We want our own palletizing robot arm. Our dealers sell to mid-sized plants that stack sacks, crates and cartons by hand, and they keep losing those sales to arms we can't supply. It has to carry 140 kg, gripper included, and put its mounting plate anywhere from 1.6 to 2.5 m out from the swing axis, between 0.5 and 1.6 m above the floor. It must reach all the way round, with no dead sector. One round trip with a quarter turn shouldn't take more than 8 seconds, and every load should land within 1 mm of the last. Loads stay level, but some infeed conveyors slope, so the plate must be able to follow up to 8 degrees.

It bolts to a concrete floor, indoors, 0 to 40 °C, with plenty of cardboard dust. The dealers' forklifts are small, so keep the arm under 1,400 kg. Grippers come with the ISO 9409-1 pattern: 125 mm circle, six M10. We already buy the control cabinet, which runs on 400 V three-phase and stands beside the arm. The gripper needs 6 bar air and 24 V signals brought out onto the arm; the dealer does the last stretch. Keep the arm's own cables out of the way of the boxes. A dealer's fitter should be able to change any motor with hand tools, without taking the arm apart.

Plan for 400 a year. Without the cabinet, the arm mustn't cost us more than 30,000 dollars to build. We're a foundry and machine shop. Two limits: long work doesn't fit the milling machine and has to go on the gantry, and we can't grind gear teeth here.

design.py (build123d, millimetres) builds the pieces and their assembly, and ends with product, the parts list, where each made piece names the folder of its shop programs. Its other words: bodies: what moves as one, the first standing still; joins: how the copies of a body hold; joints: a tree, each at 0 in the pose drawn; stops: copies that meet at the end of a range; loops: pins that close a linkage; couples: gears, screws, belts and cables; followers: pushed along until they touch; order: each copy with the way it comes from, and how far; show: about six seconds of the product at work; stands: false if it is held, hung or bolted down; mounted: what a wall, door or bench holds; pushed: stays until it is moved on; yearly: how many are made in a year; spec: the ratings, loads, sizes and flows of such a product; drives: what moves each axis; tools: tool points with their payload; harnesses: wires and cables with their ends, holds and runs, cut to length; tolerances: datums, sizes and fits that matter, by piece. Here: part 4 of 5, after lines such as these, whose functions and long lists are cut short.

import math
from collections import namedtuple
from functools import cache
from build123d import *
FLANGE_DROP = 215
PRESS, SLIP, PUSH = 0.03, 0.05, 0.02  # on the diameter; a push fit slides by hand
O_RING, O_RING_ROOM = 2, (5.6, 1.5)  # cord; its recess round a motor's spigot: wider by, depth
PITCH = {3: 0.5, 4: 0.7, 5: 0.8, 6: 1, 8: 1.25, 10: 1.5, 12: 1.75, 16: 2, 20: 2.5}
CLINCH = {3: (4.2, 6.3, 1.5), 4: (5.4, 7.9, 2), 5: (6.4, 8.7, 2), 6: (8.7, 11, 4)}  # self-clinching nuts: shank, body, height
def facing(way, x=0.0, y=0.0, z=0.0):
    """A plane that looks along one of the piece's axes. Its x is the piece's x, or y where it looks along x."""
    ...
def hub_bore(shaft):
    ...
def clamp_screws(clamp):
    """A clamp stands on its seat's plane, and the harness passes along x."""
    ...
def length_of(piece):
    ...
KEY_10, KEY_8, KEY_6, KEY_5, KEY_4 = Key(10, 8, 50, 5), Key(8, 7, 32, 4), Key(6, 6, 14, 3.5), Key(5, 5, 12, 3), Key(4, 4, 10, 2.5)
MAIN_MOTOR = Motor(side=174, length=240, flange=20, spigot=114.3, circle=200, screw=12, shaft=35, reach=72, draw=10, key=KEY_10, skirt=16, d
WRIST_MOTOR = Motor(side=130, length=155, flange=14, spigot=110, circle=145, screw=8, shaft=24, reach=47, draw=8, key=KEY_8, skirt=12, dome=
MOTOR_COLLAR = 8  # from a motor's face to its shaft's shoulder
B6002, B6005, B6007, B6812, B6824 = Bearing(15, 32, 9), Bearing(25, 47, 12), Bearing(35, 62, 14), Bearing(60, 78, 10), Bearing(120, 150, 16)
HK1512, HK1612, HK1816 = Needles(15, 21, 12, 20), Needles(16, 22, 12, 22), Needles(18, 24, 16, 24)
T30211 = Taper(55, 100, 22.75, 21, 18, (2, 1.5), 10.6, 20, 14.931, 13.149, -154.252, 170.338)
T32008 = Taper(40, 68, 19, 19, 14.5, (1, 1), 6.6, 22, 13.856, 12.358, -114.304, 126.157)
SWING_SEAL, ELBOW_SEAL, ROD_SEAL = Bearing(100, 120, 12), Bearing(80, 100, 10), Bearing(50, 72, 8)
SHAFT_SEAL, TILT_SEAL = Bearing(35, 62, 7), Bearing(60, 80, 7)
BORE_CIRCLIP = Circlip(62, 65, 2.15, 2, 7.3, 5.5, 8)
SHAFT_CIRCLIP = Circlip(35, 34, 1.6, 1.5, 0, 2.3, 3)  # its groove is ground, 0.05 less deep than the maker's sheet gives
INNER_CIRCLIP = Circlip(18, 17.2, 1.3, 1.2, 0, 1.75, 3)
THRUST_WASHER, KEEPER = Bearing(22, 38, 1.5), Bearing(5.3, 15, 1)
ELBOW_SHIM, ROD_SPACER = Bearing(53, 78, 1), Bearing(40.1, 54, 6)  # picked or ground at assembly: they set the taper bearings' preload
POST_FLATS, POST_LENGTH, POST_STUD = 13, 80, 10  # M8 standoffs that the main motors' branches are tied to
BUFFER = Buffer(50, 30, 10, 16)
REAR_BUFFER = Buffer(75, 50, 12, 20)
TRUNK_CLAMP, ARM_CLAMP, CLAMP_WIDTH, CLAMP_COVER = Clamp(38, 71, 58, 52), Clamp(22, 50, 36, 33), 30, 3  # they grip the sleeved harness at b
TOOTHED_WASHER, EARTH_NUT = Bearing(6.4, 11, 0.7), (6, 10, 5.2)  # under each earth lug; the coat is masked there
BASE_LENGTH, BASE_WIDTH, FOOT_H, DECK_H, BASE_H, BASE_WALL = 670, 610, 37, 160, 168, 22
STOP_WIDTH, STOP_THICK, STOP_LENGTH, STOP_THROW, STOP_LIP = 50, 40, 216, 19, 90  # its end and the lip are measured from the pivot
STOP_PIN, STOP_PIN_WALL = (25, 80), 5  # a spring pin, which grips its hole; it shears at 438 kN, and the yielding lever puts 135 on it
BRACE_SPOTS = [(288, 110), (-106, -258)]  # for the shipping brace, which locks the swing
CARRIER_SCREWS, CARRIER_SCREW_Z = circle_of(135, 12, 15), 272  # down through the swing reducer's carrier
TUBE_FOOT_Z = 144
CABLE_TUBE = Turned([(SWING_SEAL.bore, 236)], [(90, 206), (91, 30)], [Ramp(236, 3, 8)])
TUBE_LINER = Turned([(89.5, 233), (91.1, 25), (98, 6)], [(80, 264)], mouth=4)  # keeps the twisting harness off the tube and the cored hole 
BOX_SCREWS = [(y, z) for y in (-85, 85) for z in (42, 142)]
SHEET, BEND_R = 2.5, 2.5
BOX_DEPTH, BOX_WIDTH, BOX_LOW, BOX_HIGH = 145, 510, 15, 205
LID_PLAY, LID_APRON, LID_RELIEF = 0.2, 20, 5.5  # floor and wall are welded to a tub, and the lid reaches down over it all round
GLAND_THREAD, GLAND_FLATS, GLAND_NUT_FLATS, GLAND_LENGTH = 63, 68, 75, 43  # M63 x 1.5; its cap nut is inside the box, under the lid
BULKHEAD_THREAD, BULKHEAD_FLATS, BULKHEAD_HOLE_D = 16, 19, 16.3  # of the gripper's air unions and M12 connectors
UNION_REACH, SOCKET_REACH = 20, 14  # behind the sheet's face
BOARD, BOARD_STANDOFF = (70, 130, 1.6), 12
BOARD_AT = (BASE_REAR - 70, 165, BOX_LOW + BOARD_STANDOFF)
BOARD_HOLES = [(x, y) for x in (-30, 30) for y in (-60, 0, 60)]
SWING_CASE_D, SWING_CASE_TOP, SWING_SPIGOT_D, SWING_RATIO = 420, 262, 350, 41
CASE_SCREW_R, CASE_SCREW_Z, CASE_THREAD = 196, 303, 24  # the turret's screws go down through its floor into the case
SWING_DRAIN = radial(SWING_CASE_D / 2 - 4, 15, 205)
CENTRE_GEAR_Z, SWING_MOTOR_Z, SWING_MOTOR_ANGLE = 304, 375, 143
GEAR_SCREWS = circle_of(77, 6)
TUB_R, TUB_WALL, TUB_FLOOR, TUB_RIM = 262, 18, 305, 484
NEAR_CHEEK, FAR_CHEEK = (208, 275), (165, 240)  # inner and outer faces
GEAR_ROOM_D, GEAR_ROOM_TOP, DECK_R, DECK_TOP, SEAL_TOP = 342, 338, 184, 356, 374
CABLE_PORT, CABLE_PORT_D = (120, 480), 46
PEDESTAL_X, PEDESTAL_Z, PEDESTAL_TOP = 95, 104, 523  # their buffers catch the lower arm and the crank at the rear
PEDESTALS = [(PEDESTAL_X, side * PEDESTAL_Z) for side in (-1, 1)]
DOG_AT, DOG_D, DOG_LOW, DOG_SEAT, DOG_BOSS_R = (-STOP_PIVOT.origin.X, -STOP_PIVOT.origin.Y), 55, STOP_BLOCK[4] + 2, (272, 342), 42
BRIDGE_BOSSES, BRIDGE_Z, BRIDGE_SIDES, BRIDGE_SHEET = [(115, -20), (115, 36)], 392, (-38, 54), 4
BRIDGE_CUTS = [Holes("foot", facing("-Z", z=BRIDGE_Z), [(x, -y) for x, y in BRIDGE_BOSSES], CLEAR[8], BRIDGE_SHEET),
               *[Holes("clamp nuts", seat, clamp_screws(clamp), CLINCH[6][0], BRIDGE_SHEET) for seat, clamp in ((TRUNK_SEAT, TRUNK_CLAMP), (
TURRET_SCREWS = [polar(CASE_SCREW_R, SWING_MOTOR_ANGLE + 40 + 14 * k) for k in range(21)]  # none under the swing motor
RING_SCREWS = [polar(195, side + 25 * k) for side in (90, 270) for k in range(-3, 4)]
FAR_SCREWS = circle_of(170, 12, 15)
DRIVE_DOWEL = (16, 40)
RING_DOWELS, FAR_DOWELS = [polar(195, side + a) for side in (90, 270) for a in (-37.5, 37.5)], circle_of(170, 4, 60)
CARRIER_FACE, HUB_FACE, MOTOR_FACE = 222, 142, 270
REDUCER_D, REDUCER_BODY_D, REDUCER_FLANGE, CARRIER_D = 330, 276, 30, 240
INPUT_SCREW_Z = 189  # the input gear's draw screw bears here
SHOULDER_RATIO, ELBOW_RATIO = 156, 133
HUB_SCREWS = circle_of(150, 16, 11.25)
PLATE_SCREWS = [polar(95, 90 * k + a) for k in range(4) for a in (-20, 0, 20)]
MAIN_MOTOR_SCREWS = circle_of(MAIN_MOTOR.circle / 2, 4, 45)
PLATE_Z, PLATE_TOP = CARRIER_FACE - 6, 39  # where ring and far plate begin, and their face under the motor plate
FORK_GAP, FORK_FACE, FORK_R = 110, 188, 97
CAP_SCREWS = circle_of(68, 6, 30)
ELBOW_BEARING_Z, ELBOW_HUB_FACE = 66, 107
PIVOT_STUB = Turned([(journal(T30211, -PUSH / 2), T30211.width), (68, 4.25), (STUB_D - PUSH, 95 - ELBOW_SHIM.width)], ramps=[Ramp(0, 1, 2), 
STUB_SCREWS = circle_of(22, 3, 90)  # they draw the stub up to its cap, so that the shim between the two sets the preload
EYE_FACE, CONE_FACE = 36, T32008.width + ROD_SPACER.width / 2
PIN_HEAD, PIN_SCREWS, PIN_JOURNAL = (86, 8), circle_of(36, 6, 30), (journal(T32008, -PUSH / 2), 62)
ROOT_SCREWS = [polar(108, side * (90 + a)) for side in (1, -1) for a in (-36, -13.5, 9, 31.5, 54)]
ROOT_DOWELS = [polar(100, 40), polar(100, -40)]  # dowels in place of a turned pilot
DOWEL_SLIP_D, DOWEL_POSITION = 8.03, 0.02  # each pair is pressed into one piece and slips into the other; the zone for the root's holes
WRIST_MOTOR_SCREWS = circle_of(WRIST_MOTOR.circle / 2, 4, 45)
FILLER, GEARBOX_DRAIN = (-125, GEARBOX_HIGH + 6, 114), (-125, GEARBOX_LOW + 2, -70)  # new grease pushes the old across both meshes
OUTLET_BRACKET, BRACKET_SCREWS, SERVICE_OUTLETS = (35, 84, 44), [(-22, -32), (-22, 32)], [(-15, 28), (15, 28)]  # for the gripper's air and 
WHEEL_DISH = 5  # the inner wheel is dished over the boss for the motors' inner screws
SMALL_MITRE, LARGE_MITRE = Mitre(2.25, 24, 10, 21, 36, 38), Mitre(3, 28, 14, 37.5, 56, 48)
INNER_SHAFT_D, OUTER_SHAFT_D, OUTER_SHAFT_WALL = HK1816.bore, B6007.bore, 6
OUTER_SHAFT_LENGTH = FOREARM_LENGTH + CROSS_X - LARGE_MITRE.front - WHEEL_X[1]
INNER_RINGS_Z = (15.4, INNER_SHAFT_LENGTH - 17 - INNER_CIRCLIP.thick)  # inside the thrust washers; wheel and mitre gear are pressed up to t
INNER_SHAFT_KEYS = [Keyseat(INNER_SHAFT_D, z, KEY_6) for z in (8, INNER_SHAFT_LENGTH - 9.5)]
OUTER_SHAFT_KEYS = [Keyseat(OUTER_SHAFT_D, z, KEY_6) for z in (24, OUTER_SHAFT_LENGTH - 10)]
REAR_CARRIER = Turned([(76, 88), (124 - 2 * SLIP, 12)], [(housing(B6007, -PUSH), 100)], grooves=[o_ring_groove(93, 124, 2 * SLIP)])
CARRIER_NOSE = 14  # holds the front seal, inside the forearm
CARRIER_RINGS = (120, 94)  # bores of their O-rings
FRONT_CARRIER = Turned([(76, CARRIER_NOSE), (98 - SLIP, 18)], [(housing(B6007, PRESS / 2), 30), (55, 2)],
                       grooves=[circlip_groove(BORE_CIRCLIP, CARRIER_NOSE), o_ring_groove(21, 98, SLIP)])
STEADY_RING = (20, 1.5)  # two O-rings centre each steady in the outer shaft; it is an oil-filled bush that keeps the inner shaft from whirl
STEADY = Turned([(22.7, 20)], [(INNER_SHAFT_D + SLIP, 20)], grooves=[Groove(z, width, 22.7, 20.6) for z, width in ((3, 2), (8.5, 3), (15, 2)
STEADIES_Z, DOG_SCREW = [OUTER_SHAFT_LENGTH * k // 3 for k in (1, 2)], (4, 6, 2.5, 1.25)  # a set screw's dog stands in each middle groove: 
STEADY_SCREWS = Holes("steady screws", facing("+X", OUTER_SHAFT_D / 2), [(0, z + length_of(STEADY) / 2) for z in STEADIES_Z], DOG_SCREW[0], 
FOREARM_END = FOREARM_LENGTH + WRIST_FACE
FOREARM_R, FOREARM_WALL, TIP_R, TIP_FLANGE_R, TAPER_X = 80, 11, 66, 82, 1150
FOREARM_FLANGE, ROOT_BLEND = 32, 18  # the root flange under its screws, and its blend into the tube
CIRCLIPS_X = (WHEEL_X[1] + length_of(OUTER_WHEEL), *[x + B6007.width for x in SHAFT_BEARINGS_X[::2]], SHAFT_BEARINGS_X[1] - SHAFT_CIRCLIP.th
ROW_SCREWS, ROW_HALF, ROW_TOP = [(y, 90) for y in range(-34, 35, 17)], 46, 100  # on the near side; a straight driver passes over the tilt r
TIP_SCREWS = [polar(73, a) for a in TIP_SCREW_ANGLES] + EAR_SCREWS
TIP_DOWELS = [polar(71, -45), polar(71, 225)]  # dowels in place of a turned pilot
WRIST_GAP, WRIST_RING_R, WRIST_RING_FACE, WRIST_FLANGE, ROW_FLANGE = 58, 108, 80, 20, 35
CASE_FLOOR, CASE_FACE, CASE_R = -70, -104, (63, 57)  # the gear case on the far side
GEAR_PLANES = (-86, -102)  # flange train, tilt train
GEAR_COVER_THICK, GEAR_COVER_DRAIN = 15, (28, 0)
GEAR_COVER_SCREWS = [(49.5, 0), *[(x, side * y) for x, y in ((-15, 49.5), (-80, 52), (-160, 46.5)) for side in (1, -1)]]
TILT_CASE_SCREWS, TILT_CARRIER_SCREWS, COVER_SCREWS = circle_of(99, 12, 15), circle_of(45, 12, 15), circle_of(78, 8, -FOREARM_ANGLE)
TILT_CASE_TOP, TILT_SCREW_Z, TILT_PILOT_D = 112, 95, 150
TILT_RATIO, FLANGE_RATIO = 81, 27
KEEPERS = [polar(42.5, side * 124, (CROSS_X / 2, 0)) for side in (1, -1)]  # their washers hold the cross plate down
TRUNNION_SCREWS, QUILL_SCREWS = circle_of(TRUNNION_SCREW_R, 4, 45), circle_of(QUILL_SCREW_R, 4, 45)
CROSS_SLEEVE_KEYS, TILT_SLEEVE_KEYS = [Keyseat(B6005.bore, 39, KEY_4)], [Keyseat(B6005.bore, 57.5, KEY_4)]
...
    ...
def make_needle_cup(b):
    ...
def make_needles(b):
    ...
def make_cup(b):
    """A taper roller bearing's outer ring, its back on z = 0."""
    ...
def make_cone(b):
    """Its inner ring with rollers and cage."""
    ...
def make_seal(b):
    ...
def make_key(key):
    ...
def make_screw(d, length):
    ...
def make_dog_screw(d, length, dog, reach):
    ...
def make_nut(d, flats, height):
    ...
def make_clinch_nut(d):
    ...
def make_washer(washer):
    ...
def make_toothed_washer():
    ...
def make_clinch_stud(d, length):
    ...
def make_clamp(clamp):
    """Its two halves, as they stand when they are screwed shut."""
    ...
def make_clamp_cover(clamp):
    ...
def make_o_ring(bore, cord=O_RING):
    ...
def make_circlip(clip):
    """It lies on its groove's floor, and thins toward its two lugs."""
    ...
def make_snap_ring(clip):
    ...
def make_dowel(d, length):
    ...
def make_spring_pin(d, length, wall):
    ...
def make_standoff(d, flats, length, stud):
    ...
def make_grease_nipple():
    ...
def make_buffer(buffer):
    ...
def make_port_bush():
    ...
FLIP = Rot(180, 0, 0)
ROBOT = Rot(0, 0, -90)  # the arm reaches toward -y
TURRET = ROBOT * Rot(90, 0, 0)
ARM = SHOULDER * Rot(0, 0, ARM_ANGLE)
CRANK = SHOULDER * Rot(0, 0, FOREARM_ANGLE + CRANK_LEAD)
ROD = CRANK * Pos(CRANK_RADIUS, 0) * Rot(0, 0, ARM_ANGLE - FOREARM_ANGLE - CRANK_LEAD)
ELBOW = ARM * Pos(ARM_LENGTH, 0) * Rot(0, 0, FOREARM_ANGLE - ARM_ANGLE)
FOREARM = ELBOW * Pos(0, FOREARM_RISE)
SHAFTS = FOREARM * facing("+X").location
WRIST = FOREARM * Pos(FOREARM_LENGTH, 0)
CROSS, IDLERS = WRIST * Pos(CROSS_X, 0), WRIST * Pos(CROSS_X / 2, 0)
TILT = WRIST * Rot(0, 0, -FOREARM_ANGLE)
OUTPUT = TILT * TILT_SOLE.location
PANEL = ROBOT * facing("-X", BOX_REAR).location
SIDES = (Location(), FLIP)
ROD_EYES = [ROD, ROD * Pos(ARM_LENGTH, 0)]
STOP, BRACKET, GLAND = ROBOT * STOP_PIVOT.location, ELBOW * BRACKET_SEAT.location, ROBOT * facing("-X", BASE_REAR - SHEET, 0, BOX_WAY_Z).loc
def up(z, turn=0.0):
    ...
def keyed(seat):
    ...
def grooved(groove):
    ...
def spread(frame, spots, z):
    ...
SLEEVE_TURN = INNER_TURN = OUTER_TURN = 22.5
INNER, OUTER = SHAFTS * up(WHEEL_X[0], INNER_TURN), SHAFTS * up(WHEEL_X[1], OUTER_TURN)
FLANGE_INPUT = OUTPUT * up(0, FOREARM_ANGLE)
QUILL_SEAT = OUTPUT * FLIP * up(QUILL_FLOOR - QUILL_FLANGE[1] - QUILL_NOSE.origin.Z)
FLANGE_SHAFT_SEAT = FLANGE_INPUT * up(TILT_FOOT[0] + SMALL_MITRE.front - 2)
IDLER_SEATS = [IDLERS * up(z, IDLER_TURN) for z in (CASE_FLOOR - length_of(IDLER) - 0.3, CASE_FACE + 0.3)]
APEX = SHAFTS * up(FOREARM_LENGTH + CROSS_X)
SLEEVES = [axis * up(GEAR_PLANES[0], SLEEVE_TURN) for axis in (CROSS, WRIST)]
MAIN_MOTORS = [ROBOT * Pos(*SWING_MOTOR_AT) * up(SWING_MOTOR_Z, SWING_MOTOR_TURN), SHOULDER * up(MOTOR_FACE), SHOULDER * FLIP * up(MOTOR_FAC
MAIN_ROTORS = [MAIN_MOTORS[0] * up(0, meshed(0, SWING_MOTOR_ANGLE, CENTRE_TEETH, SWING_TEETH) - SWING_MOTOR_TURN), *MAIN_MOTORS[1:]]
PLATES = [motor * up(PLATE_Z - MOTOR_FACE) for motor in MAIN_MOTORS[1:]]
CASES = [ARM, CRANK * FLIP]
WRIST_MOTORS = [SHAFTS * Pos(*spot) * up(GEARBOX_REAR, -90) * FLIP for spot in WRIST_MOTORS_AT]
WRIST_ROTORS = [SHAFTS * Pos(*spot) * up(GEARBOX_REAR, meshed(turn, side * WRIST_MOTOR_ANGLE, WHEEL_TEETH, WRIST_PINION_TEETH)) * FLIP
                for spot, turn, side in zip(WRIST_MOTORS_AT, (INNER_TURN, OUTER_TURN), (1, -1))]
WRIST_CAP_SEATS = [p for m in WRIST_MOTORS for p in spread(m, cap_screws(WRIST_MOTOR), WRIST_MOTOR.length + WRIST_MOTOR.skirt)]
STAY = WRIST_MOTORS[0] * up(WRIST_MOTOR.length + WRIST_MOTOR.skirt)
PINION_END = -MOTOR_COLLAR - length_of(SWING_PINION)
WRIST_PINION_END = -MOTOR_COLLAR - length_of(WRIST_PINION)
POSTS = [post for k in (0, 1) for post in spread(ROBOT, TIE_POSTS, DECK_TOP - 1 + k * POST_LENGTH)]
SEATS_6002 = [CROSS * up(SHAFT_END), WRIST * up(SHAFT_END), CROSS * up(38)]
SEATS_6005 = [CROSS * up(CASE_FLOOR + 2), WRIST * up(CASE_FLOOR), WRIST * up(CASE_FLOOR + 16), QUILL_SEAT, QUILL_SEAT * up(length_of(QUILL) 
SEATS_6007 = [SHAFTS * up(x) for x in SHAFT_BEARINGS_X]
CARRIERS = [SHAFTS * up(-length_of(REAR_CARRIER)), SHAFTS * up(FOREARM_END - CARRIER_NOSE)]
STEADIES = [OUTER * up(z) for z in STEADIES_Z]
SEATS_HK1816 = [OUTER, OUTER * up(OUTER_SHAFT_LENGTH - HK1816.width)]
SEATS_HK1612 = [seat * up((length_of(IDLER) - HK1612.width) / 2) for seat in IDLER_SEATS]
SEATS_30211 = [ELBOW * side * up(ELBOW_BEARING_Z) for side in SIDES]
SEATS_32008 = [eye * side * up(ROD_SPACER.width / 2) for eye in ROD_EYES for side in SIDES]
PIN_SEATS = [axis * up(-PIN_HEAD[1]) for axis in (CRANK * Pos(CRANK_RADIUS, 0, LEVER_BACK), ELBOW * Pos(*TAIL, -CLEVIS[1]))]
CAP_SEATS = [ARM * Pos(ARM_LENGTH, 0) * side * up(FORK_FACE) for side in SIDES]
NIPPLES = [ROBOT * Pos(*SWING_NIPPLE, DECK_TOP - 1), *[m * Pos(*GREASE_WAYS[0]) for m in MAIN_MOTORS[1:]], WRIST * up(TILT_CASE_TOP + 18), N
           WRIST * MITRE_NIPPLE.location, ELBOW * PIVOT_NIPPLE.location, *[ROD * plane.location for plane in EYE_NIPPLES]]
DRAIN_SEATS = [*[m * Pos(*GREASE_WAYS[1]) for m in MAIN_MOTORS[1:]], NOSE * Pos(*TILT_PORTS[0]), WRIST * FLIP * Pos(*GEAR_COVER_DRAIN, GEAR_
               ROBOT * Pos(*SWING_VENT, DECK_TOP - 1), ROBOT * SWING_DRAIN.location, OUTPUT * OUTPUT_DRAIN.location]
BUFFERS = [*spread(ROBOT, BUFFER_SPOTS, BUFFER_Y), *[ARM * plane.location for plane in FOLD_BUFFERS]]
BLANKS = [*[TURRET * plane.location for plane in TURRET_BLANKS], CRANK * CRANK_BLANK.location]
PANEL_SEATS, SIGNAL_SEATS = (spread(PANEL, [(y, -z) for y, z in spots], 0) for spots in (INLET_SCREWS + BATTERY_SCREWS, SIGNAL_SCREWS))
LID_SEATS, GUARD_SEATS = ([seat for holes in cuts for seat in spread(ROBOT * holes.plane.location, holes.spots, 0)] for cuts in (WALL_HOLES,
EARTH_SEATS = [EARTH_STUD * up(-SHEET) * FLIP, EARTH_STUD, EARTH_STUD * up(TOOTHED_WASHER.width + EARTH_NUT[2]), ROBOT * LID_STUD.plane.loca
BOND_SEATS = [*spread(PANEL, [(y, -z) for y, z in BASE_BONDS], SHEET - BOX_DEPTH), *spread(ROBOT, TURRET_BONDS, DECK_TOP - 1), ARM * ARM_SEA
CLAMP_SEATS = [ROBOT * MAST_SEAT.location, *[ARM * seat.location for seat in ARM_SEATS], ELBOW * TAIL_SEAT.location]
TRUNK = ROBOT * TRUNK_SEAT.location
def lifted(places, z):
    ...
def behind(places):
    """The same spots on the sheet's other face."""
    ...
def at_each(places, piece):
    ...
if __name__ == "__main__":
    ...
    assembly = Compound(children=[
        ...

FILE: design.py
        *at_each(spread(ROBOT * Pos(*BOARD_AT), BOARD_HOLES, -BOARD_STANDOFF), make_ring(3, CLINCH[3][0], BOARD_STANDOFF)),  # Board standoff
        *at_each(spread(ROBOT * Pos(*BOARD_AT), BOARD_HOLES, BOARD[2]), make_screw(3, 6)),  # Board screw
        *at_each(lifted(SIGNAL_SEATS, 3), make_screw(3, 8)),  # Signal inlet screw
        *at_each(behind(SIGNAL_SEATS), make_clinch_nut(3)),  # Signal inlet nut
        *at_each(lifted(PANEL_SEATS, 5), make_screw(4, 10)),  # Panel screw
        *at_each(behind(PANEL_SEATS), make_clinch_nut(4)),  # Panel nut
        *at_each(spread(PANEL, [(y, -z) for y, z in BOX_SCREWS], SHEET - BOX_DEPTH), make_screw(6, 12)),  # Box screw
        EARTH_SEATS[0] * up(TOOTHED_WASHER.width) * make_screw(6, 25),  # Earth screw-1
        *at_each(lifted(EARTH_SEATS[1:], TOOTHED_WASHER.width), make_nut(*EARTH_NUT)),  # Earth nut
        *at_each(EARTH_SEATS, make_toothed_washer()),  # Earth washer
        EARTH_SEATS[3] * up(-SHEET) * make_clinch_stud(6, 16),  # Lid stud-1
        *at_each(BOND_SEATS, make_toothed_washer()),  # Bond washer
        *at_each(lifted(BOND_SEATS, TOOTHED_WASHER.width), make_screw(6, 12)),  # Bond screw
        *at_each(lifted(LID_SEATS, SHEET + LID_PLAY), make_screw(5, 8)),  # Lid screw
        *at_each(behind(LID_SEATS), make_clinch_nut(5)),  # Lid nut
        *at_each(lifted(GUARD_SEATS, SHEET), make_screw(5, 8)),  # Guard screw
        *at_each(behind(GUARD_SEATS), make_clinch_nut(5)),  # Guard nut
        *at_each(spread(ROBOT, BRACE_SPOTS, DECK_H + 10), make_screw(20, 30)),  # Transport screw
        STOP * up(-STOP_THICK / 2, STOP_THROW) * make_stop_lever(),  # Stop lever-1
        STOP * up(-STOP_PIN[1] / 2) * make_spring_pin(*STOP_PIN, STOP_PIN_WALL),  # Stop pin-1
        *at_each(POSTS, make_standoff(8, POST_FLATS, POST_LENGTH, POST_STUD)),  # Tie post
        ROBOT * make_cable_bridge(),  # Cable bridge-1
        *at_each(spread(ROBOT, BRIDGE_BOSSES, BRIDGE_Z + BRIDGE_SHEET), make_screw(8, 20)),  # Bridge screw
        *at_each([seat * FLIP for holes in BRIDGE_CUTS[1:] for seat in spread(ROBOT * holes.plane.location, holes.spots, -BRIDGE_SHEET)], make_clinch_nut(6)),  # Bridge nut
        TRUNK * make_clamp(TRUNK_CLAMP),  # Trunk clamp-1
        TRUNK * up(TRUNK_CLAMP.height) * make_clamp_cover(TRUNK_CLAMP),  # Trunk clamp cover-1
        *at_each(spread(TRUNK, clamp_screws(TRUNK_CLAMP), TRUNK_CLAMP.height + CLAMP_COVER), make_screw(6, 70)),  # Trunk clamp screw
        *at_each(CLAMP_SEATS, make_clamp(ARM_CLAMP)),  # Arm clamp
        *at_each(lifted(CLAMP_SEATS, ARM_CLAMP.height), make_clamp_cover(ARM_CLAMP)),  # Arm clamp cover
        *at_each([p for seat in CLAMP_SEATS for p in spread(seat, clamp_screws(ARM_CLAMP), ARM_CLAMP.height + CLAMP_COVER)], make_screw(6, 50)),  # Arm clamp screw

        ROBOT * up(TUBE_FOOT_Z) * make_cable_tube(),  # Cable tube-1
        ROBOT * up(TUBE_FOOT_Z + length_of(CABLE_TUBE) + TUBE_LINER.outside[-1][1] - length_of(TUBE_LINER)) * make_tube_liner(),  # Tube liner-1
        ROBOT * make_swing_case(),  # Swing reducer case-1
        ROBOT * make_swing_carrier(),  # Swing reducer carrier-1
        ROBOT * make_swing_input(),  # Swing reducer input-1
        *at_each(spread(ROBOT, CARRIER_SCREWS, CARRIER_SCREW_Z), make_screw(16, 130)),  # Swing carrier screw
        ROBOT * up(CENTRE_GEAR_Z) * make_centre_gear(),  # Centre gear-1
        *at_each(spread(ROBOT, GEAR_SCREWS, CENTRE_GEAR_Z + 19), make_screw(8, 30)),  # Centre gear screw
        ROBOT * up(GEAR_ROOM_TOP - 2) * make_inner_ring(B6824),  # Bearing 6824 inner-1
        ROBOT * up(GEAR_ROOM_TOP - 2) * make_outer_ring(B6824),  # Bearing 6824 outer-1
        ROBOT * up(SEAL_TOP) * FLIP * make_seal(SWING_SEAL),  # Swing seal-1
        TURRET * make_turret(),  # Turret-1
        *at_each(spread(ROBOT, TURRET_SCREWS, CASE_SCREW_Z), make_screw(12, 60)),  # Turret screw
        ROBOT * Pos(*DOG_AT, DOG_LOW) * make_stop_dog(),  # Stop dog-1
        *at_each(BUFFERS, make_buffer(BUFFER)),  # Buffer
        *at_each(spread(ROBOT, PEDESTALS, PEDESTAL_TOP), make_buffer(REAR_BUFFER)),  # Rear buffer
        *at_each(BLANKS, make_screw(8, 10)),  # Blanking screw
        *at_each([TURRET * Pos(*CABLE_PORT) * side * up(z) for side, z in zip(SIDES, (NEAR_CHEEK[1] - 3, TUB_R - 14))], make_port_bush()),  # Port grommet
        MAIN_ROTORS[0] * up(PINION_END) * make_swing_pinion(),  # Swing pinion-1
        MAIN_ROTORS[0] * up(PINION_END - 4) * make_ring(10.5, 45, 4),  # Swing pinion washer-1

        *at_each(MAIN_MOTORS, make_stator(MAIN_MOTOR)),  # Main motor stator
        *at_each(MAIN_ROTORS, make_rotor(MAIN_MOTOR)),  # Main motor rotor
        *at_each(lifted(MAIN_MOTORS, -O_RING_ROOM[1] / 2), make_o_ring(round(MAIN_MOTOR.spigot))),  # Main O-ring
        *at_each([m * up(z) for m in MAIN_MOTORS for z in (2, MAIN_MOTOR.length - 20)], make_ring(*MAIN_MOTOR.bearing)),  # Main motor bearing
        *at_each([m * up(MAIN_MOTOR.length - 62) for m in MAIN_MOTORS], make_brake(MAIN_MOTOR)),  # Main motor brake
        *at_each([m * up(MAIN_MOTOR.length) for m in MAIN_MOTORS], make_encoder(MAIN_MOTOR)),  # Main motor encoder
        *at_each([m * up(MAIN_MOTOR.length) for m in MAIN_MOTORS], make_main_encoder_cap()),  # Main encoder cap
        *at_each([p for m in MAIN_MOTORS for p in spread(m, cap_screws(MAIN_MOTOR), MAIN_MOTOR.length + MAIN_MOTOR.skirt)], make_screw(4, 25)),  # Main cap screw
        *at_each([r * keyed(motor_key(MAIN_MOTOR)) for r in MAIN_ROTORS], make_key(KEY_10)),  # Main motor key
        *at_each([r * up(z) * FLIP for r, z in zip(MAIN_ROTORS, (PINION_END - 4, *[INPUT_SCREW_Z - MOTOR_FACE] * 2))], make_screw(10, 25)),  # Main draw screw
        *at_each(spread(MAIN_MOTORS[0], MAIN_MOTOR_SCREWS, MAIN_MOTOR.flange), make_screw(12, 40)),  # Swing motor screw
        *at_each([p for m in MAIN_MOTORS[1:] for p in spread(m, MAIN_MOTOR_SCREWS, MAIN_MOTOR.flange)], make_screw(12, 55)),  # Shoulder motor screw

        CASES[0] * make_arm_case(),  # Shoulder reducer case-1
        PLATES[0] * up(-PLATE_Z) * make_arm_carrier(),  # Shoulder reducer carrier-1
        MAIN_ROTORS[1] * up(-MOTOR_FACE) * make_arm_input(),  # Shoulder reducer input-1
        CASES[1] * make_arm_case(),  # Elbow reducer case-1
        PLATES[1] * up(-PLATE_Z) * make_arm_carrier(),  # Elbow reducer carrier-1
        MAIN_ROTORS[2] * up(-MOTOR_FACE) * make_arm_input(),  # Elbow reducer input-1
        *at_each([p for case in CASES for p in spread(case, HUB_SCREWS, HUB_FACE + REDUCER_FLANGE)], make_screw(12, 50)),  # Hub screw
        PLATES[0] * make_shoulder_ring(),  # Shoulder ring-1
        PLATES[1] * make_far_plate(),  # Far plate-1
        *at_each(spread(PLATES[0], RING_SCREWS, 66.5), make_screw(12, 30)),  # Ring screw
        *at_each(spread(PLATES[1], FAR_SCREWS, PLATE_TOP), make_screw(12, 35)),  # Far plate screw
        *at_each(spread(PLATES[0], RING_DOWELS, 78 - DRIVE_DOWEL[1]) + spread(PLATES[1], FAR_DOWELS, PLATE_TOP - 1 - DRIVE_DOWEL[1]), make_dowel(*DRIVE_DOWEL)),  # Drive dowel
        *at_each([p for plate in PLATES for p in spread(plate, PLATE_SCREWS, PLATE_TOP - 17)], make_screw(16, 40)),  # Carrier screw
        *at_each([plate * up(PLATE_TOP - 4) for plate in PLATES], make_motor_plate()),  # Motor plate
        *at_each(NIPPLES, make_grease_nipple()),  # Grease nipple
        *at_each(DRAIN_SEATS, make_screw(6, 8)),  # Drain screw

        ARM * make_lower_arm(),  # Lower arm-1
        CRANK * make_crank(),  # Crank-1
        ROD * make_rod(),  # Rod-1
        *at_each(SEATS_32008, make_cup(T32008)),  # Rod bearing outer
        *at_each(SEATS_32008, make_cone(T32008)),  # Rod bearing inner
        *at_each([eye * side * up(EYE_FACE - 10) for eye in ROD_EYES for side in SIDES], make_seal(ROD_SEAL)),  # Rod seal
        *at_each(lifted(ROD_EYES, -ROD_SPACER.width / 2), make_ring(*ROD_SPACER)),  # Rod spacer
        PIN_SEATS[0] * make_crank_pin(),  # Crank pin-1
        PIN_SEATS[1] * make_rod_pin(),  # Rod pin-1
        *at_each([p for seat in PIN_SEATS for p in spread(seat * FLIP, PIN_SCREWS, 0)], make_screw(8, 20)),  # Pin head screw
        *at_each(lifted(ROD_EYES, CONE_FACE), make_pin_cap()),  # Pin cap
        *at_each(lifted(ROD_EYES, 56), make_screw(16, 40)),  # Pin screw

        ELBOW * make_elbow_housing(),  # Elbow housing-1
        *at_each(SEATS_30211, make_cup(T30211)),  # Elbow bearing outer
        *at_each(SEATS_30211, make_cone(T30211)),  # Elbow bearing inner
        *at_each([ELBOW * side * up(ELBOW_HUB_FACE - ELBOW_SEAL.width) for side in SIDES], make_seal(ELBOW_SEAL)),  # Elbow seal
        *at_each(lifted(CAP_SEATS, ELBOW_BEARING_Z - FORK_FACE), make_pivot_stub()),  # Pivot stub
        *at_each(lifted(SEATS_30211, length_of(PIVOT_STUB)), make_ring(*ELBOW_SHIM)),  # Elbow shim
        *at_each(CAP_SEATS, make_elbow_cap()),  # Elbow cap
        *at_each([p for cap in CAP_SEATS for p in spread(cap, CAP_SCREWS, 4)], make_screw(8, 20)),  # Elbow cap screw
        *at_each([p for cap in CAP_SEATS for p in spread(cap, STUB_SCREWS, 4)], make_screw(8, 20)),  # Stub screw
        *at_each([ELBOW * facing(*port).location for port in (("+Y", *FILLER), ("-Y", *GEARBOX_DRAIN))], make_screw(12, 12)),  # Filler screw
        BRACKET * make_outlet_bracket(),  # Outlet bracket-1
        *at_each(spread(BRACKET, BRACKET_SCREWS, SHEET), make_screw(6, 12)),  # Bracket screw
        *at_each(WRIST_MOTORS, make_stator(WRIST_MOTOR)),  # Wrist motor stator
        *at_each(WRIST_ROTORS, make_rotor(WRIST_MOTOR)),  # Wrist motor rotor
        *at_each(lifted(WRIST_MOTORS, -O_RING_ROOM[1] / 2), make_o_ring(WRIST_MOTOR.spigot)),  # Wrist O-ring
        *at_each([m * up(z) for m in WRIST_MOTORS for z in (2, WRIST_MOTOR.length - 20)], make_ring(*WRIST_MOTOR.bearing)),  # Wrist motor bearing
        *at_each([m * up(WRIST_MOTOR.length - 62) for m in WRIST_MOTORS], make_brake(WRIST_MOTOR)),  # Wrist motor brake
        *at_each([m * up(WRIST_MOTOR.length) for m in WRIST_MOTORS], make_encoder(WRIST_MOTOR)),  # Wrist motor encoder
        *at_each([m * up(WRIST_MOTOR.length) for m in WRIST_MOTORS], make_wrist_encoder_cap()),  # Wrist encoder cap
        STAY * make_cable_stay(),  # Cable stay-1
        *at_each([seat * up(SHEET * (k < 2)) for k, seat in enumerate(WRIST_CAP_SEATS)], make_screw(4, 20)),  # Wrist cap screw
        *at_each([r * keyed(motor_key(WRIST_MOTOR)) for r in WRIST_ROTORS], make_key(KEY_8)),  # Wrist motor key
        *at_each([WRIST_ROTORS[0] * up(-MOTOR_COLLAR) * FLIP, WRIST_ROTORS[1] * up(WRIST_PINION_END)], make_wrist_pinion()),  # Wrist pinion
        *at_each([r * up(WRIST_PINION_END - 3) for r in WRIST_ROTORS], make_ring(8.4, 32, 3)),  # Wrist pinion washer
        *at_each([r * up(WRIST_PINION_END - 3) * FLIP for r in WRIST_ROTORS], make_screw(8, 20)),  # Wrist draw screw
        *at_each([p for m in WRIST_MOTORS for p in spread(m, WRIST_MOTOR_SCREWS, WRIST_MOTOR.flange)], make_screw(8, 25)),  # Wrist motor screw

        FOREARM * make_forearm(),  # Forearm-1
        *at_each(spread(SHAFTS, ROOT_SCREWS, FOREARM_FLANGE), make_screw(10, 50)),  # Forearm screw
        *at_each(spread(SHAFTS, ROOT_DOWELS, -10) + spread(SHAFTS, TIP_DOWELS, FOREARM_END - 10), make_dowel(8, 20)),  # Forearm dowel
        CARRIERS[0] * make_rear_carrier(),  # Rear carrier-1
        CARRIERS[1] * make_front_carrier(),  # Front carrier-1
        CARRIERS[0] * grooved(REAR_CARRIER.grooves[0]) * make_o_ring(CARRIER_RINGS[0]),  # Rear O-ring-1
        CARRIERS[1] * grooved(FRONT_CARRIER.grooves[1]) * make_o_ring(CARRIER_RINGS[1]),  # Front O-ring-1
        *at_each([CARRIERS[0] * up(SHAFT_SEAL.width) * FLIP, CARRIERS[1]], make_seal(SHAFT_SEAL)),  # Shaft seal
        CARRIERS[1] * up(CARRIER_NOSE) * make_circlip(BORE_CIRCLIP),  # Bore circlip-1
        *at_each([SHAFTS * up(x) for x in CIRCLIPS_X], make_snap_ring(SHAFT_CIRCLIP)),  # Shaft circlip
        *at_each(SEATS_6007, make_inner_ring(B6007)),  # Bearing 6007 inner
        *at_each(SEATS_6007, make_outer_ring(B6007)),  # Bearing 6007 outer
        INNER * make_inner_shaft(),  # Inner shaft-1
        *at_each([INNER * up(z) for z in INNER_RINGS_Z], make_snap_ring(INNER_CIRCLIP)),  # Inner circlip
        OUTER * make_outer_shaft(),  # Outer shaft-1
        *at_each(STEADIES, make_steady()),  # Steady
        *at_each([seat * grooved(groove) for seat in STEADIES for groove in STEADY.grooves[::2]], make_o_ring(*STEADY_RING)),  # Steady O-ring

        *at_each(spread(OUTER * STEADY_SCREWS.plane.location, STEADY_SCREWS.spots, DOG_SCREW[1] - (OUTER_SHAFT_D - STEADY.grooves[1].root) / 2), make_dog_screw(*DOG_SCREW)),  # Steady screw
        *at_each(SEATS_HK1816, make_needles(HK1816)),  # Needle bearing 18 inner
        *at_each(SEATS_HK1816, make_needle_cup(HK1816)),  # Needle bearing 18 outer
        *at_each([OUTER * up(OUTER_SHAFT_LENGTH), OUTER * FLIP], make_ring(*THRUST_WASHER)),  # Thrust washer
        INNER * up(-WHEEL_DISH) * make_inner_wheel(),  # Inner wheel-1
        OUTER * make_outer_wheel(),  # Outer wheel-1
        *at_each([APEX * up(0, INNER_TURN) * FLIP, CROSS, FLANGE_INPUT * up(TILT_FOOT[0])], make_mitre(SMALL_MITRE, hub_bore(INNER_SHAFT_D), KEY_6)),  # Small mitre gear
        WRIST * up(0, SLEEVE_TURN) * FLIP * make_mitre(SMALL_MITRE._replace(back=42, hub=36), hub_bore(B6005.bore), KEY_4),  # Sleeve mitre gear-1
        APEX * up(0, OUTER_TURN) * FLIP * make_mitre(LARGE_MITRE, hub_bore(OUTER_SHAFT_D), KEY_6),  # Shaft mitre gear-1
        CROSS * up(0, SLEEVE_TURN) * FLIP * make_mitre(LARGE_MITRE._replace(back=54), hub_bore(B6005.bore), KEY_4),  # Cross mitre gear-1
        *at_each([CROSS * up(-LARGE_MITRE.back), QUILL_SEAT * up(length_of(QUILL))], make_ring(B6005.bore + SLIP, 31, 2)),  # Mitre shim
        *at_each([*[OUTER * keyed(k) for k in OUTER_SHAFT_KEYS], SEATS_6002[0] * keyed(CROSS_SHAFT_KEYS[1]), *[FLANGE_SHAFT_SEAT * keyed(k) for k in FLANGE_SHAFT_KEYS], *[INNER * keyed(k) for k in INNER_SHAFT_KEYS]], make_key(KEY_6)),  # Key 6
        *at_each([SEATS_6002[0] * keyed(CROSS_SHAFT_KEYS[0]), *[SEATS_6002[1] * keyed(k) for k in TILT_SHAFT_KEYS]], make_key(KEY_5)),  # Key 5
        *at_each([SLEEVES[0] * keyed(*CROSS_SLEEVE_KEYS), SLEEVES[1] * keyed(*TILT_SLEEVE_KEYS)], make_key(KEY_4)),  # Key 4

        WRIST * make_wrist_housing(),  # Wrist housing-1
        *at_each(spread(SHAFTS, TIP_SCREWS, FOREARM_END + WRIST_FLANGE), make_screw(8, 35)),  # Wrist screw
        *at_each(spread(SHAFTS, ROW_SCREWS, FOREARM_END + ROW_FLANGE), make_screw(8, 50)),  # Wrist row screw
        CROSS * up(CASE_FLOOR) * make_cross_plate(),  # Cross plate-1
        WRIST * up(CASE_FLOOR) * make_trunnion(),  # Trunnion-1
        *at_each(spread(WRIST * FLIP, TRUNNION_SCREWS, -CASE_FLOOR), make_screw(4, 12)),  # Trunnion screw
        *at_each(spread(WRIST * FLIP, KEEPERS, -CASE_FLOOR), make_washer(KEEPER)),  # Keeper washer
        *at_each(spread(WRIST * FLIP, KEEPERS, KEEPER.width - CASE_FLOOR), make_screw(5, 8)),  # Keeper screw
        SLEEVES[0] * make_cross_sleeve(),  # Cross sleeve-1
        SLEEVES[1] * make_tilt_sleeve(),  # Tilt sleeve-1
        SEATS_6002[0] * make_cross_shaft(),  # Cross shaft-1
        SEATS_6002[1] * make_tilt_shaft(),  # Tilt shaft-1
        *at_each([axis * up(GEAR_PLANES[1]) for axis in (CROSS, WRIST)], make_transfer_gear()),  # Transfer gear
        *at_each(IDLER_SEATS, make_idler()),  # Idler
        IDLERS * up(CASE_FACE - 5) * make_dowel(HK1612.bore, 50),  # Idler pin-1
        *at_each(SEATS_HK1612, make_needles(HK1612)),  # Needle bearing 16 inner
        *at_each(SEATS_HK1612, make_needle_cup(HK1612)),  # Needle bearing 16 outer
        *at_each(SLEEVES, make_needles(HK1512)),  # Needle bearing 15 inner
        *at_each(SLEEVES, make_needle_cup(HK1512)),  # Needle bearing 15 outer
        *at_each(SEATS_6002, make_inner_ring(B6002)),  # Bearing 6002 inner
        *at_each(SEATS_6002, make_outer_ring(B6002)),  # Bearing 6002 outer
        *at_each(SEATS_6005, make_inner_ring(B6005)),  # Bearing 6005 inner
        *at_each(SEATS_6005, make_outer_ring(B6005)),  # Bearing 6005 outer
        WRIST * up(CASE_FACE) * make_gear_cover(),  # Gear cover-1
        *at_each(spread(WRIST * FLIP, GEAR_COVER_SCREWS, GEAR_COVER_THICK - 6 - CASE_FACE), make_screw(5, 20)),  # Gear cover screw
        WRIST * make_tilt_case(),  # Tilt reducer case-1
        TILT * make_tilt_carrier(),  # Tilt reducer carrier-1
        WRIST * make_tilt_input(),  # Tilt reducer input-1
        *at_each(spread(WRIST, TILT_CASE_SCREWS, WRIST_RING_FACE + 12), make_screw(8, 30)),  # Tilt case screw
        *at_each(spread(TILT, TILT_CARRIER_SCREWS, TILT_SCREW_Z), make_screw(10, 55)),  # Tilt carrier screw
        WRIST * up(TILT_CASE_TOP - 3) * make_wrist_cover(),  # Wrist cover-1
        *at_each(spread(WRIST, COVER_SCREWS, TILT_CASE_TOP + 12), make_screw(5, 20)),  # Wrist cover screw
        TILT * make_tilt_body(),  # Tilt body-1
        WRIST * up(TILT_BEARING_Z) * make_inner_ring(B6812),  # Bearing 6812 inner-1
        WRIST * up(TILT_BEARING_Z) * make_outer_ring(B6812),  # Bearing 6812 outer-1
        WRIST * up(-TILT_HALF) * make_seal(TILT_SEAL),  # Tilt seal-1
        QUILL_SEAT * make_quill(),  # Quill-1
        *at_each(spread(QUILL_SEAT * QUILL_NOSE.location, QUILL_SCREWS, 0), make_screw(5, 16)),  # Quill screw
        FLANGE_SHAFT_SEAT * make_flange_shaft(),  # Flange shaft-1
        OUTPUT * make_output_case(),  # Flange reducer case-1
        OUTPUT * make_output_carrier(),  # Flange reducer carrier-1
        FLANGE_INPUT * make_output_input(),  # Flange reducer input-1
        *at_each(spread(OUTPUT, OUTPUT_SCREWS, OUTPUT_H - 8), make_screw(8, 45)),  # Output screw
        OUTPUT * up(FLANGE_DROP + TILT_FOOT[0] - length_of(TOOL_FLANGE)) * make_tool_flange(),  # Tool flange-1
        *at_each(spread(OUTPUT, FLANGE_SCREWS, 64), make_screw(8, 20)),  # Flange screw
    ])


# ---------------------------------------------------------------- the product's lists
def one(name, *numbers):
    return [f"{name}-{k}" for k in numbers or (1,)]


def many(name, count, first=1):
    return one(name, *range(first, first + count))


def each(*names):
    return [f"{name}-1" for name in names]


def rings(name, k=1):
    return [f"{name} inner-{k}", f"{name} outer-{k}"]


def unit(name):
    return each(f"{name} reducer case", f"{name} reducer carrier", f"{name} reducer input")


def point(frame, x=0.0, y=0.0, z=0.0):
    return [round(v, 4) for v in (frame * Pos(x, y, z)).position]


def way(frame, x=0.0, y=0.0, z=0.0):
    return [round(v, 8) for v in ((frame * Pos(x, y, z)).position - frame.position).normalized()]


def tapped(d, spots, top, depth, pitch=None):
    return [{"male": False, "d": d, "pitch": pitch or PITCH[d], "from": [x, y, top], "to": [x, y, top - depth]} for x, y in spots]


def port(plane):
    return [{"male": False, "d": 6, "pitch": PITCH[6], "from": point(plane.location), "to": point(plane.location, z=-12)}]


def stud(d, length, pitch=None):
    return [{"male": True, "d": d, "pitch": pitch or PITCH[d], "from": [0, 0, 0], "to": [0, 0, -length]}]


def root_dowel_holes(face):
    holes = [point(face.location, x, y, -5) for x, y in ROOT_DOWELS]
    return {"datums": [point(face.location, FOREARM_R), *holes], "features": [{"at": at, "size": "H7", "position": DOWEL_POSITION} for at in holes]}


def bought(name, grams, finish="bright steel", material="steel", threads=None):
    return {"bought": name, "grams": grams, "finish": finish, "material": material, **({"threads": threads} if threads else {})}


YELLOW, GREY, BLACK, BRIGHT = "#f7dc1e paint", "#33352f paint", "blackened steel", "bright steel"
GEAR_STEEL = "case-hardening steel 16MnCr5"
MADE = {
    ("cast iron", GREY): ["Base"],
    ("ductile iron", YELLOW): ["Turret", "Lower arm", "Crank", "Rod", "Elbow housing", "Shoulder ring", "Far plate"],
    ("aluminium A356", YELLOW): ["Forearm", "Wrist housing", "Gear cover", "Tilt body"],
    ("aluminium 6061-T6", YELLOW): ["Wrist cover"],
    ("structural steel S355", BLACK): ["Stop lever"],
    ("steel DC01", GREY): ["Connector box", "Box wall", "Box lid"],
    ("steel DC01", "zinc steel"): ["Guard", "Cable bridge", "Cable stay", "Outlet bracket"],
    ("steel C45", BLACK): ["Motor plate", "Elbow cap", "Tool flange"],
    ("steel C45", BRIGHT): ["Cable tube", "Rear carrier", "Front carrier", "Cross plate", "Trunnion", "Quill"],
    ("hardened shaft steel", "ground steel"): ["Inner shaft", "Outer shaft", "Tilt shaft"],
    ("alloy steel 42CrMo4", BLACK): ["Crank pin", "Rod pin", "Pin cap", "Stop dog"],
    ("alloy steel 42CrMo4", BRIGHT): ["Pivot stub"],
    (GEAR_STEEL, BRIGHT): ["Centre gear", "Swing pinion", "Wrist pinion", "Inner wheel", "Outer wheel", "Transfer gear", "Idler", "Cross sleeve", "Tilt sleeve", "Cross shaft", "Flange shaft"],
    ("sintered bronze", "bronze"): ["Steady"],
    ("acetal (POM)", "black plastic"): ["Tube liner"],
    ("foam", "black rubber"): ["Lid gasket"],  # closed-cell EPDM, self-adhesive
    ("PA6-GF30", "#d23214 plastic"): ["Main encoder cap", "Wrist encoder cap"],
    ("FR4", "green"): ["Encoder board"],
}
SCREWS = {  # class 12.9; in the arm they go in with thread locker, and with sealant where they reach into grease
    "M3x6": ["Board screw"], "M3x8": ["Signal inlet screw"], "M4x10": ["Panel screw"], "M4x12": ["Trunnion screw"], "M4x20": ["Wrist cap screw"], "M4x25": ["Main cap screw"],
    "M5x8": ["Lid screw", "Guard screw", "Keeper screw"], "M5x16": ["Quill screw"], "M5x20": ["Gear cover screw", "Wrist cover screw"], "M6x8": ["Drain screw"],
    "M6x12": ["Box screw", "Bond screw", "Bracket screw"], "M6x25": ["Earth screw"], "M6x50": ["Arm clamp screw"], "M6x70": ["Trunk clamp screw"],
    "M8x10": ["Blanking screw"], "M8x20": ["Elbow cap screw", "Stub screw", "Wrist draw screw", "Flange screw", "Pin head screw", "Bridge screw"], "M8x25": ["Wrist motor screw"], "M8x30": ["Centre gear screw", "Tilt case screw"],
    "M8x35": ["Wrist screw"], "M8x45": ["Output screw"], "M8x50": ["Wrist row screw"], "M10x25": ["Main draw screw"], "M10x50": ["Forearm screw"],
    "M10x55": ["Tilt carrier screw"], "M12x12": ["Filler screw"], "M12x30": ["Ring screw"], "M12x35": ["Far plate screw"], "M12x40": ["Swing motor screw"],
    "M12x50": ["Hub screw"], "M12x55": ["Shoulder motor screw"], "M12x60": ["Turret screw"], "M16x40": ["Carrier screw", "Pin screw"],
    "M16x130": ["Swing carrier screw"], "M20x30": ["Transport screw"],
}
BEARINGS = {  # name: what is bought, grams of the inner and the outer part
    "Bearing 6002": ("BEARING 6002", 10, 20), "Bearing 6005": ("ball bearing 6005 C3, 25 x 47 x 12", 26, 52), "Bearing 6007": ("sealed ball bearing 6007-2RS, 35 x 62 x 14", 52, 104),
    "Bearing 6812": ("thin section bearing 60 x 78 x 10, radial, 11.4 kN", 35, 70), "Bearing 6824": ("thin section bearing 120 x 150 x 16, radial, 29 kN", 190, 380),
    "Needle bearing 15": ("drawn cup needle bearing HK1512, 15 x 21 x 12", 4.95, 6.05), "Needle bearing 16": ("drawn cup needle bearing HK1612, 16 x 22 x 12", 5.4, 6.6),
    "Needle bearing 18": ("sealed drawn cup needle bearing HK1816-2RS, 18 x 24 x 16", 8.1, 9.9),
    "Rod bearing": ("taper roller bearing 32008, 40 x 68 x 19", 181, 89), "Elbow bearing": ("taper roller bearing 30211, 55 x 100 x 22.75", 469, 231),
}


def motor_pieces(size, motor, name, grams):
    stator, rotor, bearing, brake, encoder = grams
    return {f"{size} motor stator": bought(name, stator, "black paint", threads=tapped(4, cap_screws(motor), motor.length, 12)),
            f"{size} motor rotor": bought(name, rotor, threads=tapped(motor.draw, [(0, 0)], -motor.reach, -24)),
            f"{size} motor bearing": bought(name, bearing), f"{size} motor brake": bought(name, brake),
            f"{size} motor encoder": bought(name, encoder, "black plastic", "aluminium")}


def reducer_pieces(joint, name, grams, case=None, carrier=None, centre=None):
    return {f"{joint} reducer case": bought(name, grams[0], BLACK, threads=case), f"{joint} reducer carrier": bought(name, grams[1], BLACK, threads=carrier),
            f"{joint} reducer input": bought(name, grams[2], threads=centre)}


CARRIER_THREADS = tapped(16, PLATE_SCREWS, CARRIER_FACE, 30)
PIECES = {
    **{name: {"folder": name.lower().replace(" ", "_"), "material": material, "finish": finish} for (material, finish), names in MADE.items() for name in names},
    **{name: {"bought": f"ISO4762 {size}", "finish": BLACK} for size, names in SCREWS.items() for name in names},
    **{f"{name} {ring}": bought(what, grams, BRIGHT if "needle" in what else "ground steel", "bearing steel 100Cr6") for name, (what, *masses) in BEARINGS.items() for ring, grams in zip(("inner", "outer"), masses)},
    **motor_pieces("Main", MAIN_MOTOR, "AC servo motor 400 V 5.5 kW, 40 N m without end up to 1300 rpm, 115 N m at peak, 3000 rpm at most, with 24 V brake, shaft seal and absolute encoder", (19500, 7500, 190, 1500, 400)),
    **motor_pieces("Wrist", WRIST_MOTOR, "AC servo motor 400 V 2.5 kW, 8 N m without end up to 3000 rpm, 32 N m at peak, 4000 rpm at most, with 24 V brake, shaft seal and absolute encoder", (6400, 2000, 115, 700, 250)),
    **reducer_pieces("Swing", f"hollow cycloidal reducer 320C with main bearings and seals, {SWING_RATIO} to 1, 3136 N m", (36000, 47000, 2900),
                     case=port(SWING_DRAIN) + tapped(12, TURRET_SCREWS, SWING_CASE_TOP, CASE_THREAD), centre=tapped(8, GEAR_SCREWS, CENTRE_GEAR_Z, 14)),
    **reducer_pieces("Shoulder", f"cycloidal reducer 500N with main bearings and seals, {SHOULDER_RATIO} to 1, 4900 N m", (19000, 36500, 1300), carrier=CARRIER_THREADS),
    **reducer_pieces("Elbow", f"cycloidal reducer 500N with main bearings and seals, {ELBOW_RATIO} to 1, 4900 N m", (19000, 36500, 1300), carrier=CARRIER_THREADS),
    **reducer_pieces("Tilt", f"cycloidal reducer 100N with main bearings and seals, {TILT_RATIO} to 1, 1000 N m", (7200, 3900, 200), case=tapped(5, COVER_SCREWS, TILT_CASE_TOP, 12)),
    **reducer_pieces("Flange", f"cycloidal reducer with main bearings and seals, {FLANGE_RATIO} to 1, 412 N m", (7400, 5200, 240), case=port(OUTPUT_DRAIN), carrier=tapped(8, FLANGE_SCREWS, 58, 17)),
    **{name: bought(f"hardened stock mitre gear, module {mitre.module}, {mitre.count} teeth, ground bore {bore} with keyway", grams) for name, mitre, bore, grams in (
        ("Small mitre gear", SMALL_MITRE, 18, 150), ("Sleeve mitre gear", SMALL_MITRE, 25, 145),
        ("Shaft mitre gear", LARGE_MITRE, 35, 400), ("Cross mitre gear", LARGE_MITRE, 25, 470))},
    **{name: bought(f"parallel key DIN6885 A {k.w} x {k.h} x {k.length}, steel C45", round(k.w * k.h * k.length * 0.0074, 1), material="steel C45")
       for name, k in (("Main motor key", KEY_10), ("Wrist motor key", KEY_8), ("Key 6", KEY_6), ("Key 5", KEY_5), ("Key 4", KEY_4))},
    **{name: bought(f"rotary shaft seal {s.bore} x {s.od} x {s.width}, type A, nbr", grams, "black rubber", "rubber")
       for name, s, grams in (("Swing seal", SWING_SEAL, 90), ("Elbow seal", ELBOW_SEAL, 62), ("Rod seal", ROD_SEAL, 37), ("Shaft seal", SHAFT_SEAL, 29), ("Tilt seal", TILT_SEAL, 34))},
    **{name: {**bought(f"{standard} {c.d} x {c.thick}, groove {c.root} x {c.slot}", grams, BLACK, "spring steel"), "flexible": True}
       for name, standard, c, grams in (("Shaft circlip", "snap ring for shafts WR", SHAFT_CIRCLIP, 3), ("Inner circlip", "snap ring for shafts WR", INNER_CIRCLIP, 0.9), ("Bore circlip", "bore circlip DIN 472", BORE_CIRCLIP, 12))},
    "Forearm dowel": {"bought": "ISO2338 8x20"},
    "Stop pin": bought("slotted spring pin ISO8752 25 x 80", 185, "blackened steel", "spring steel"),
    "Idler pin": bought("hardened dowel pin ISO8734 16 x 50", 78, "ground steel", "bearing steel 100Cr6"),
    "Drive dowel": bought("hardened dowel pin ISO8734 16 x 40", 62, "ground steel", "bearing steel 100Cr6"),
    "Steady screw": bought("set screw with dog point ISO4028 M4 x 6, with a locking patch", 0.4, BLACK, threads=stud(DOG_SCREW[0], DOG_SCREW[1] - DOG_SCREW[3])),
    "Mitre shim": bought("ground spacer ring 25 x 31 x 2", 4),
    "Rod spacer": bought("ground spacer ring 40 x 54 x 6", 48),
    "Elbow shim": bought("ground spacer ring 53 x 78 x 1", 20),
    "Thrust washer": bought("PTFE-faced bronze thrust washer 22 x 38 x 1.5", 8, "bronze", "bronze"),
    "Keeper washer": bought("large or penny washer ISO7093 M5, 15 x 1, zinc steel", 1.21, "zinc steel", "mild steel"),
    **{f"{name} O-ring": {"bought": f"ORING {round(bore)}x{cord}"} for name, bore, cord in (
        ("Main", MAIN_MOTOR.spigot, O_RING), ("Wrist", WRIST_MOTOR.spigot, O_RING), ("Rear", CARRIER_RINGS[0], O_RING), ("Front", CARRIER_RINGS[1], O_RING), ("Steady", *STEADY_RING))},
    **{f"{name} nut": {"bought": f"CLINCH M{d}"} for name, d in (("Signal inlet", 3), ("Panel", 4), ("Lid", 5), ("Guard", 5), ("Bridge", 6))},
    "Earth nut": {"bought": "ISO4032 M6"},
    "Lid stud": {"bought": "STUD M6x16"},
    **{f"{name} washer": bought("toothed lock washer DIN6798 A 6.4", 0.3, "zinc steel", "spring steel") for name in ("Earth", "Bond")},
    "Swing pinion washer": bought("shaft end washer 10.5 x 45 x 4", 47), "Wrist pinion washer": bought("shaft end washer 8.4 x 32 x 3", 18),
    "Tie post": bought("hexagon standoff M8 x 80, male and female", 90, "zinc steel", threads=stud(8, POST_STUD) + tapped(8, [(0, 0)], POST_LENGTH, POST_STUD + 2)),
    "Board standoff": {"bought": f"STANDOFF M3x{BOARD_STANDOFF}"},
    "Grease nipple": bought("grease nipple DIN71412 A M6", 3, "zinc steel", threads=stud(6, 5.5)),
    **{name: bought(f"polyurethane stop buffer {b.d} x {b.height}, 95 Shore A, with M{b.thread} stud", grams, "black rubber", "TPU", stud(b.thread, b.stud))
       for name, b, grams in (("Buffer", BUFFER, 110), ("Rear buffer", REAR_BUFFER, 370))},
    **{f"{name} clamp": bought(f"cable clamp DIN 3015-1, pair of elastomer halves, bore {c.bore}", grams, "black rubber", "TPE") for name, c, grams in (("Trunk", TRUNK_CLAMP, 80), ("Arm", ARM_CLAMP, 37))},
    **{f"{name} clamp cover": bought(f"cover plate DIN 3015-1, holes {c.pitch} apart", grams, "zinc steel") for name, c, grams in (("Trunk", TRUNK_CLAMP, 48), ("Arm", ARM_CLAMP, 33))},
    "Trunk gland": bought("cable gland M63 x 1.5 with a slit multi-hole seal, nylon, IP68", 120, "black plastic", "PA6", stud(GLAND_THREAD, 15, 1.5)),
    "Gland nut": bought("hex lock nut M63x1.5, 75 across flats, 10 high", 20, "black plastic", "PA6", tapped(GLAND_THREAD, [(0, 0)], 10, 10, 1.5)),
    "Air union": bought("push-in bulkhead union M16 x 1.5, 8 mm tube, 10 bar", 40, "nickel", "brass", stud(BULKHEAD_THREAD, UNION_REACH, 1.5)),
    "Tool socket": bought("M12 panel connector, 8 contacts, M16 x 1.5", 22, "nickel", "brass", stud(BULKHEAD_THREAD, SOCKET_REACH, 1.5)),
    "Bulkhead nut": bought("hex lock nut M16x1.5, 19 across flats, 2.8 high", 2.7, "nickel", "brass", tapped(BULKHEAD_THREAD, [(0, 0)], 2.8, 2.8, 1.5)),
    "Hole plug": bought("rubber blanking plug for a 16 hole in 2.5 sheet", 1, "black rubber", "rubber"),
    "Port grommet": bought("push-in rubber grommet for a 46 hole", 25, "black rubber", "rubber"),
    "Power inlet": bought("modular heavy-duty panel connector 16 B, 32 crimp contacts, 500 V, 40 A for the main motors and 10 A for the rest", 260, "grey paint", "aluminium"),
    "Signal inlet": bought("M23 panel connector, 17 contacts, square flange", 60, "nickel", "brass"),
    "Battery case": bought("panel battery case with four D cells, 6 V, with leads", 680, "black plastic", "ABS"),
}


def stator(size, k):
    return one(f"{size} motor stator", k) + one(f"{size} motor brake", k) + one(f"{size} motor encoder", k) + one(f"{size} motor bearing", 2 * k - 1, 2 * k)


def capped(size, k):
    return stator(size, k) + one(f"{size} O-ring", k) + one(f"{size} encoder cap", k) + many(f"{size} cap screw", 4, 4 * k - 3)


def rotor(size, k):
    return one(f"{size} motor rotor", k) + one(f"{size} motor key", k) + one(f"{size} draw screw", k)


def pivot(pin, k):
    return one(pin) + one("Pin cap", k) + one("Pin screw", k) + one("Rod bearing inner", 2 * k - 1, 2 * k) + one("Rod spacer", k) + many("Pin head screw", 6, 6 * k - 5)


def clamp(size, k):
    return one(f"{size} clamp", k) + one(f"{size} clamp cover", k) + many(f"{size} clamp screw", 2, 2 * k - 1)


def bonds(*numbers):
    return one("Bond washer", *numbers) + one("Bond screw", *numbers)


BODIES = {
    "base": one("Base"),
    "stop lever": one("Stop lever"),
    "turret": each("Turret", "Stop dog", "Swing reducer case", "Bearing 6824 outer", "Swing seal", "Cable bridge", "Shoulder ring", "Far plate", "Shoulder reducer carrier", "Elbow reducer carrier")
    + capped("Main", 1) + capped("Main", 2) + capped("Main", 3) + many("Turret screw", len(TURRET_SCREWS)) + many("Buffer", 2) + many("Rear buffer", 2) + many("Port grommet", 2) + many("Tie post", 4)
    + many("Bridge screw", 2) + many("Bridge nut", 4) + clamp("Trunk", 1) + clamp("Arm", 1) + bonds(4, 5)
    + many("Swing motor screw", 4) + many("Shoulder motor screw", 8) + many("Ring screw", 14) + many("Far plate screw", 12) + many("Carrier screw", 24)
    + many("Motor plate", 2) + many("Grease nipple", 3) + one("Drain screw", 1, 2, 5, 6) + many("Blanking screw", 2) + many("Drive dowel", 8),
    "centre gear": each("Centre gear", "Swing reducer input", "Bearing 6824 inner") + many("Centre gear screw", 6),
    "swing rotor": rotor("Main", 1) + each("Swing pinion", "Swing pinion washer"),
    "shoulder rotor": rotor("Main", 2) + one("Shoulder reducer input"),
    "elbow rotor": rotor("Main", 3) + one("Elbow reducer input"),
    "lower arm": each("Lower arm", "Shoulder reducer case") + many("Hub screw", 16) + many("Pivot stub", 2) + many("Elbow bearing inner", 2) + many("Elbow shim", 2) + many("Elbow cap", 2)
    + many("Elbow cap screw", 12) + many("Stub screw", 6) + one("Buffer", 3, 4) + clamp("Arm", 2) + clamp("Arm", 3) + bonds(6),
    "crank": each("Crank", "Elbow reducer case") + many("Hub screw", 16, 17) + pivot("Crank pin", 1) + one("Blanking screw", 3),
    "rod": one("Rod") + many("Rod bearing outer", 4) + many("Rod seal", 4) + one("Grease nipple", 8, 9),
    "forearm": each("Elbow housing", "Forearm", "Wrist housing", "Rear carrier", "Front carrier", "Cross plate", "Trunnion", "Idler pin", "Gear cover", "Tilt reducer case", "Wrist cover",
                    "Bearing 6812 inner", "Cable stay", "Outlet bracket", "Rear O-ring", "Front O-ring", "Bore circlip")
    + pivot("Rod pin", 2) + capped("Wrist", 1) + capped("Wrist", 2) + many("Wrist motor screw", 8) + many("Elbow bearing outer", 2) + many("Elbow seal", 2) + clamp("Arm", 4)
    + many("Forearm screw", len(ROOT_SCREWS)) + many("Forearm dowel", 4) + many("Bearing 6007 outer", 3) + many("Wrist screw", len(TIP_SCREWS)) + many("Needle bearing 16 inner", 2)
    + many("Bearing 6002 outer", 3) + many("Bearing 6005 outer", 3) + many("Gear cover screw", 7) + many("Tilt case screw", 12) + many("Wrist cover screw", 8)
    + many("Keeper washer", 2) + many("Keeper screw", 2) + many("Trunnion screw", 4) + many("Wrist row screw", len(ROW_SCREWS)) + one("Grease nipple", 4, 6, 7) + one("Drain screw", 4) + many("Filler screw", 2) + many("Shaft seal", 2)
    + many("Bracket screw", 2) + one("Air union", 2) + one("Tool socket", 2) + one("Bulkhead nut", 2, 4),
    "tilt rotor": rotor("Wrist", 1) + each("Wrist pinion", "Wrist pinion washer"),
    "flange rotor": rotor("Wrist", 2) + one("Wrist pinion", 2) + one("Wrist pinion washer", 2),
    "inner shaft": each("Inner shaft", "Inner wheel", "Small mitre gear") + one("Key 6", 6, 7) + many("Inner circlip", 2) + many("Needle bearing 18 inner", 2),
    "outer shaft": each("Outer shaft", "Outer wheel", "Shaft mitre gear") + one("Key 6", 1, 2) + many("Thrust washer", 2) + many("Needle bearing 18 outer", 2) + many("Bearing 6007 inner", 3)
    + many("Shaft circlip", 4) + many("Steady", 2) + many("Steady O-ring", 4) + many("Steady screw", 2),
    "cross shaft": each("Cross shaft", "Transfer gear", "Key 5", "Needle bearing 15 inner") + one("Small mitre gear", 2) + one("Key 6", 3) + one("Bearing 6002 inner", 1, 3),
    "cross sleeve": each("Cross sleeve", "Cross mitre gear", "Mitre shim", "Key 4", "Needle bearing 15 outer", "Bearing 6005 inner"),
    "flange idler": each("Idler", "Needle bearing 16 outer"),
    "tilt idler": one("Idler", 2) + one("Needle bearing 16 outer", 2),
    "tilt shaft": each("Tilt shaft", "Tilt reducer input") + one("Transfer gear", 2) + one("Key 5", 2, 3) + one("Needle bearing 15 inner", 2) + one("Bearing 6002 inner", 2),
    "tilt sleeve": each("Tilt sleeve", "Sleeve mitre gear") + one("Key 4", 2) + one("Needle bearing 15 outer", 2) + one("Bearing 6005 inner", 2, 3),
    "tilt body": each("Tilt body", "Tilt reducer carrier", "Bearing 6812 outer", "Tilt seal", "Quill", "Flange reducer case") + many("Tilt carrier screw", len(TILT_CARRIER_SCREWS)) + many("Output screw", 12)
    + many("Quill screw", 4) + one("Grease nipple", 5) + one("Drain screw", 3, 7) + one("Bearing 6005 outer", 4, 5),
    "flange input": each("Flange shaft", "Flange reducer input") + one("Small mitre gear", 3) + one("Mitre shim", 2) + one("Key 6", 4, 5) + one("Bearing 6005 inner", 4, 5),
    "flange": each("Tool flange", "Flange reducer carrier") + many("Flange screw", len(FLANGE_SCREWS)),
}
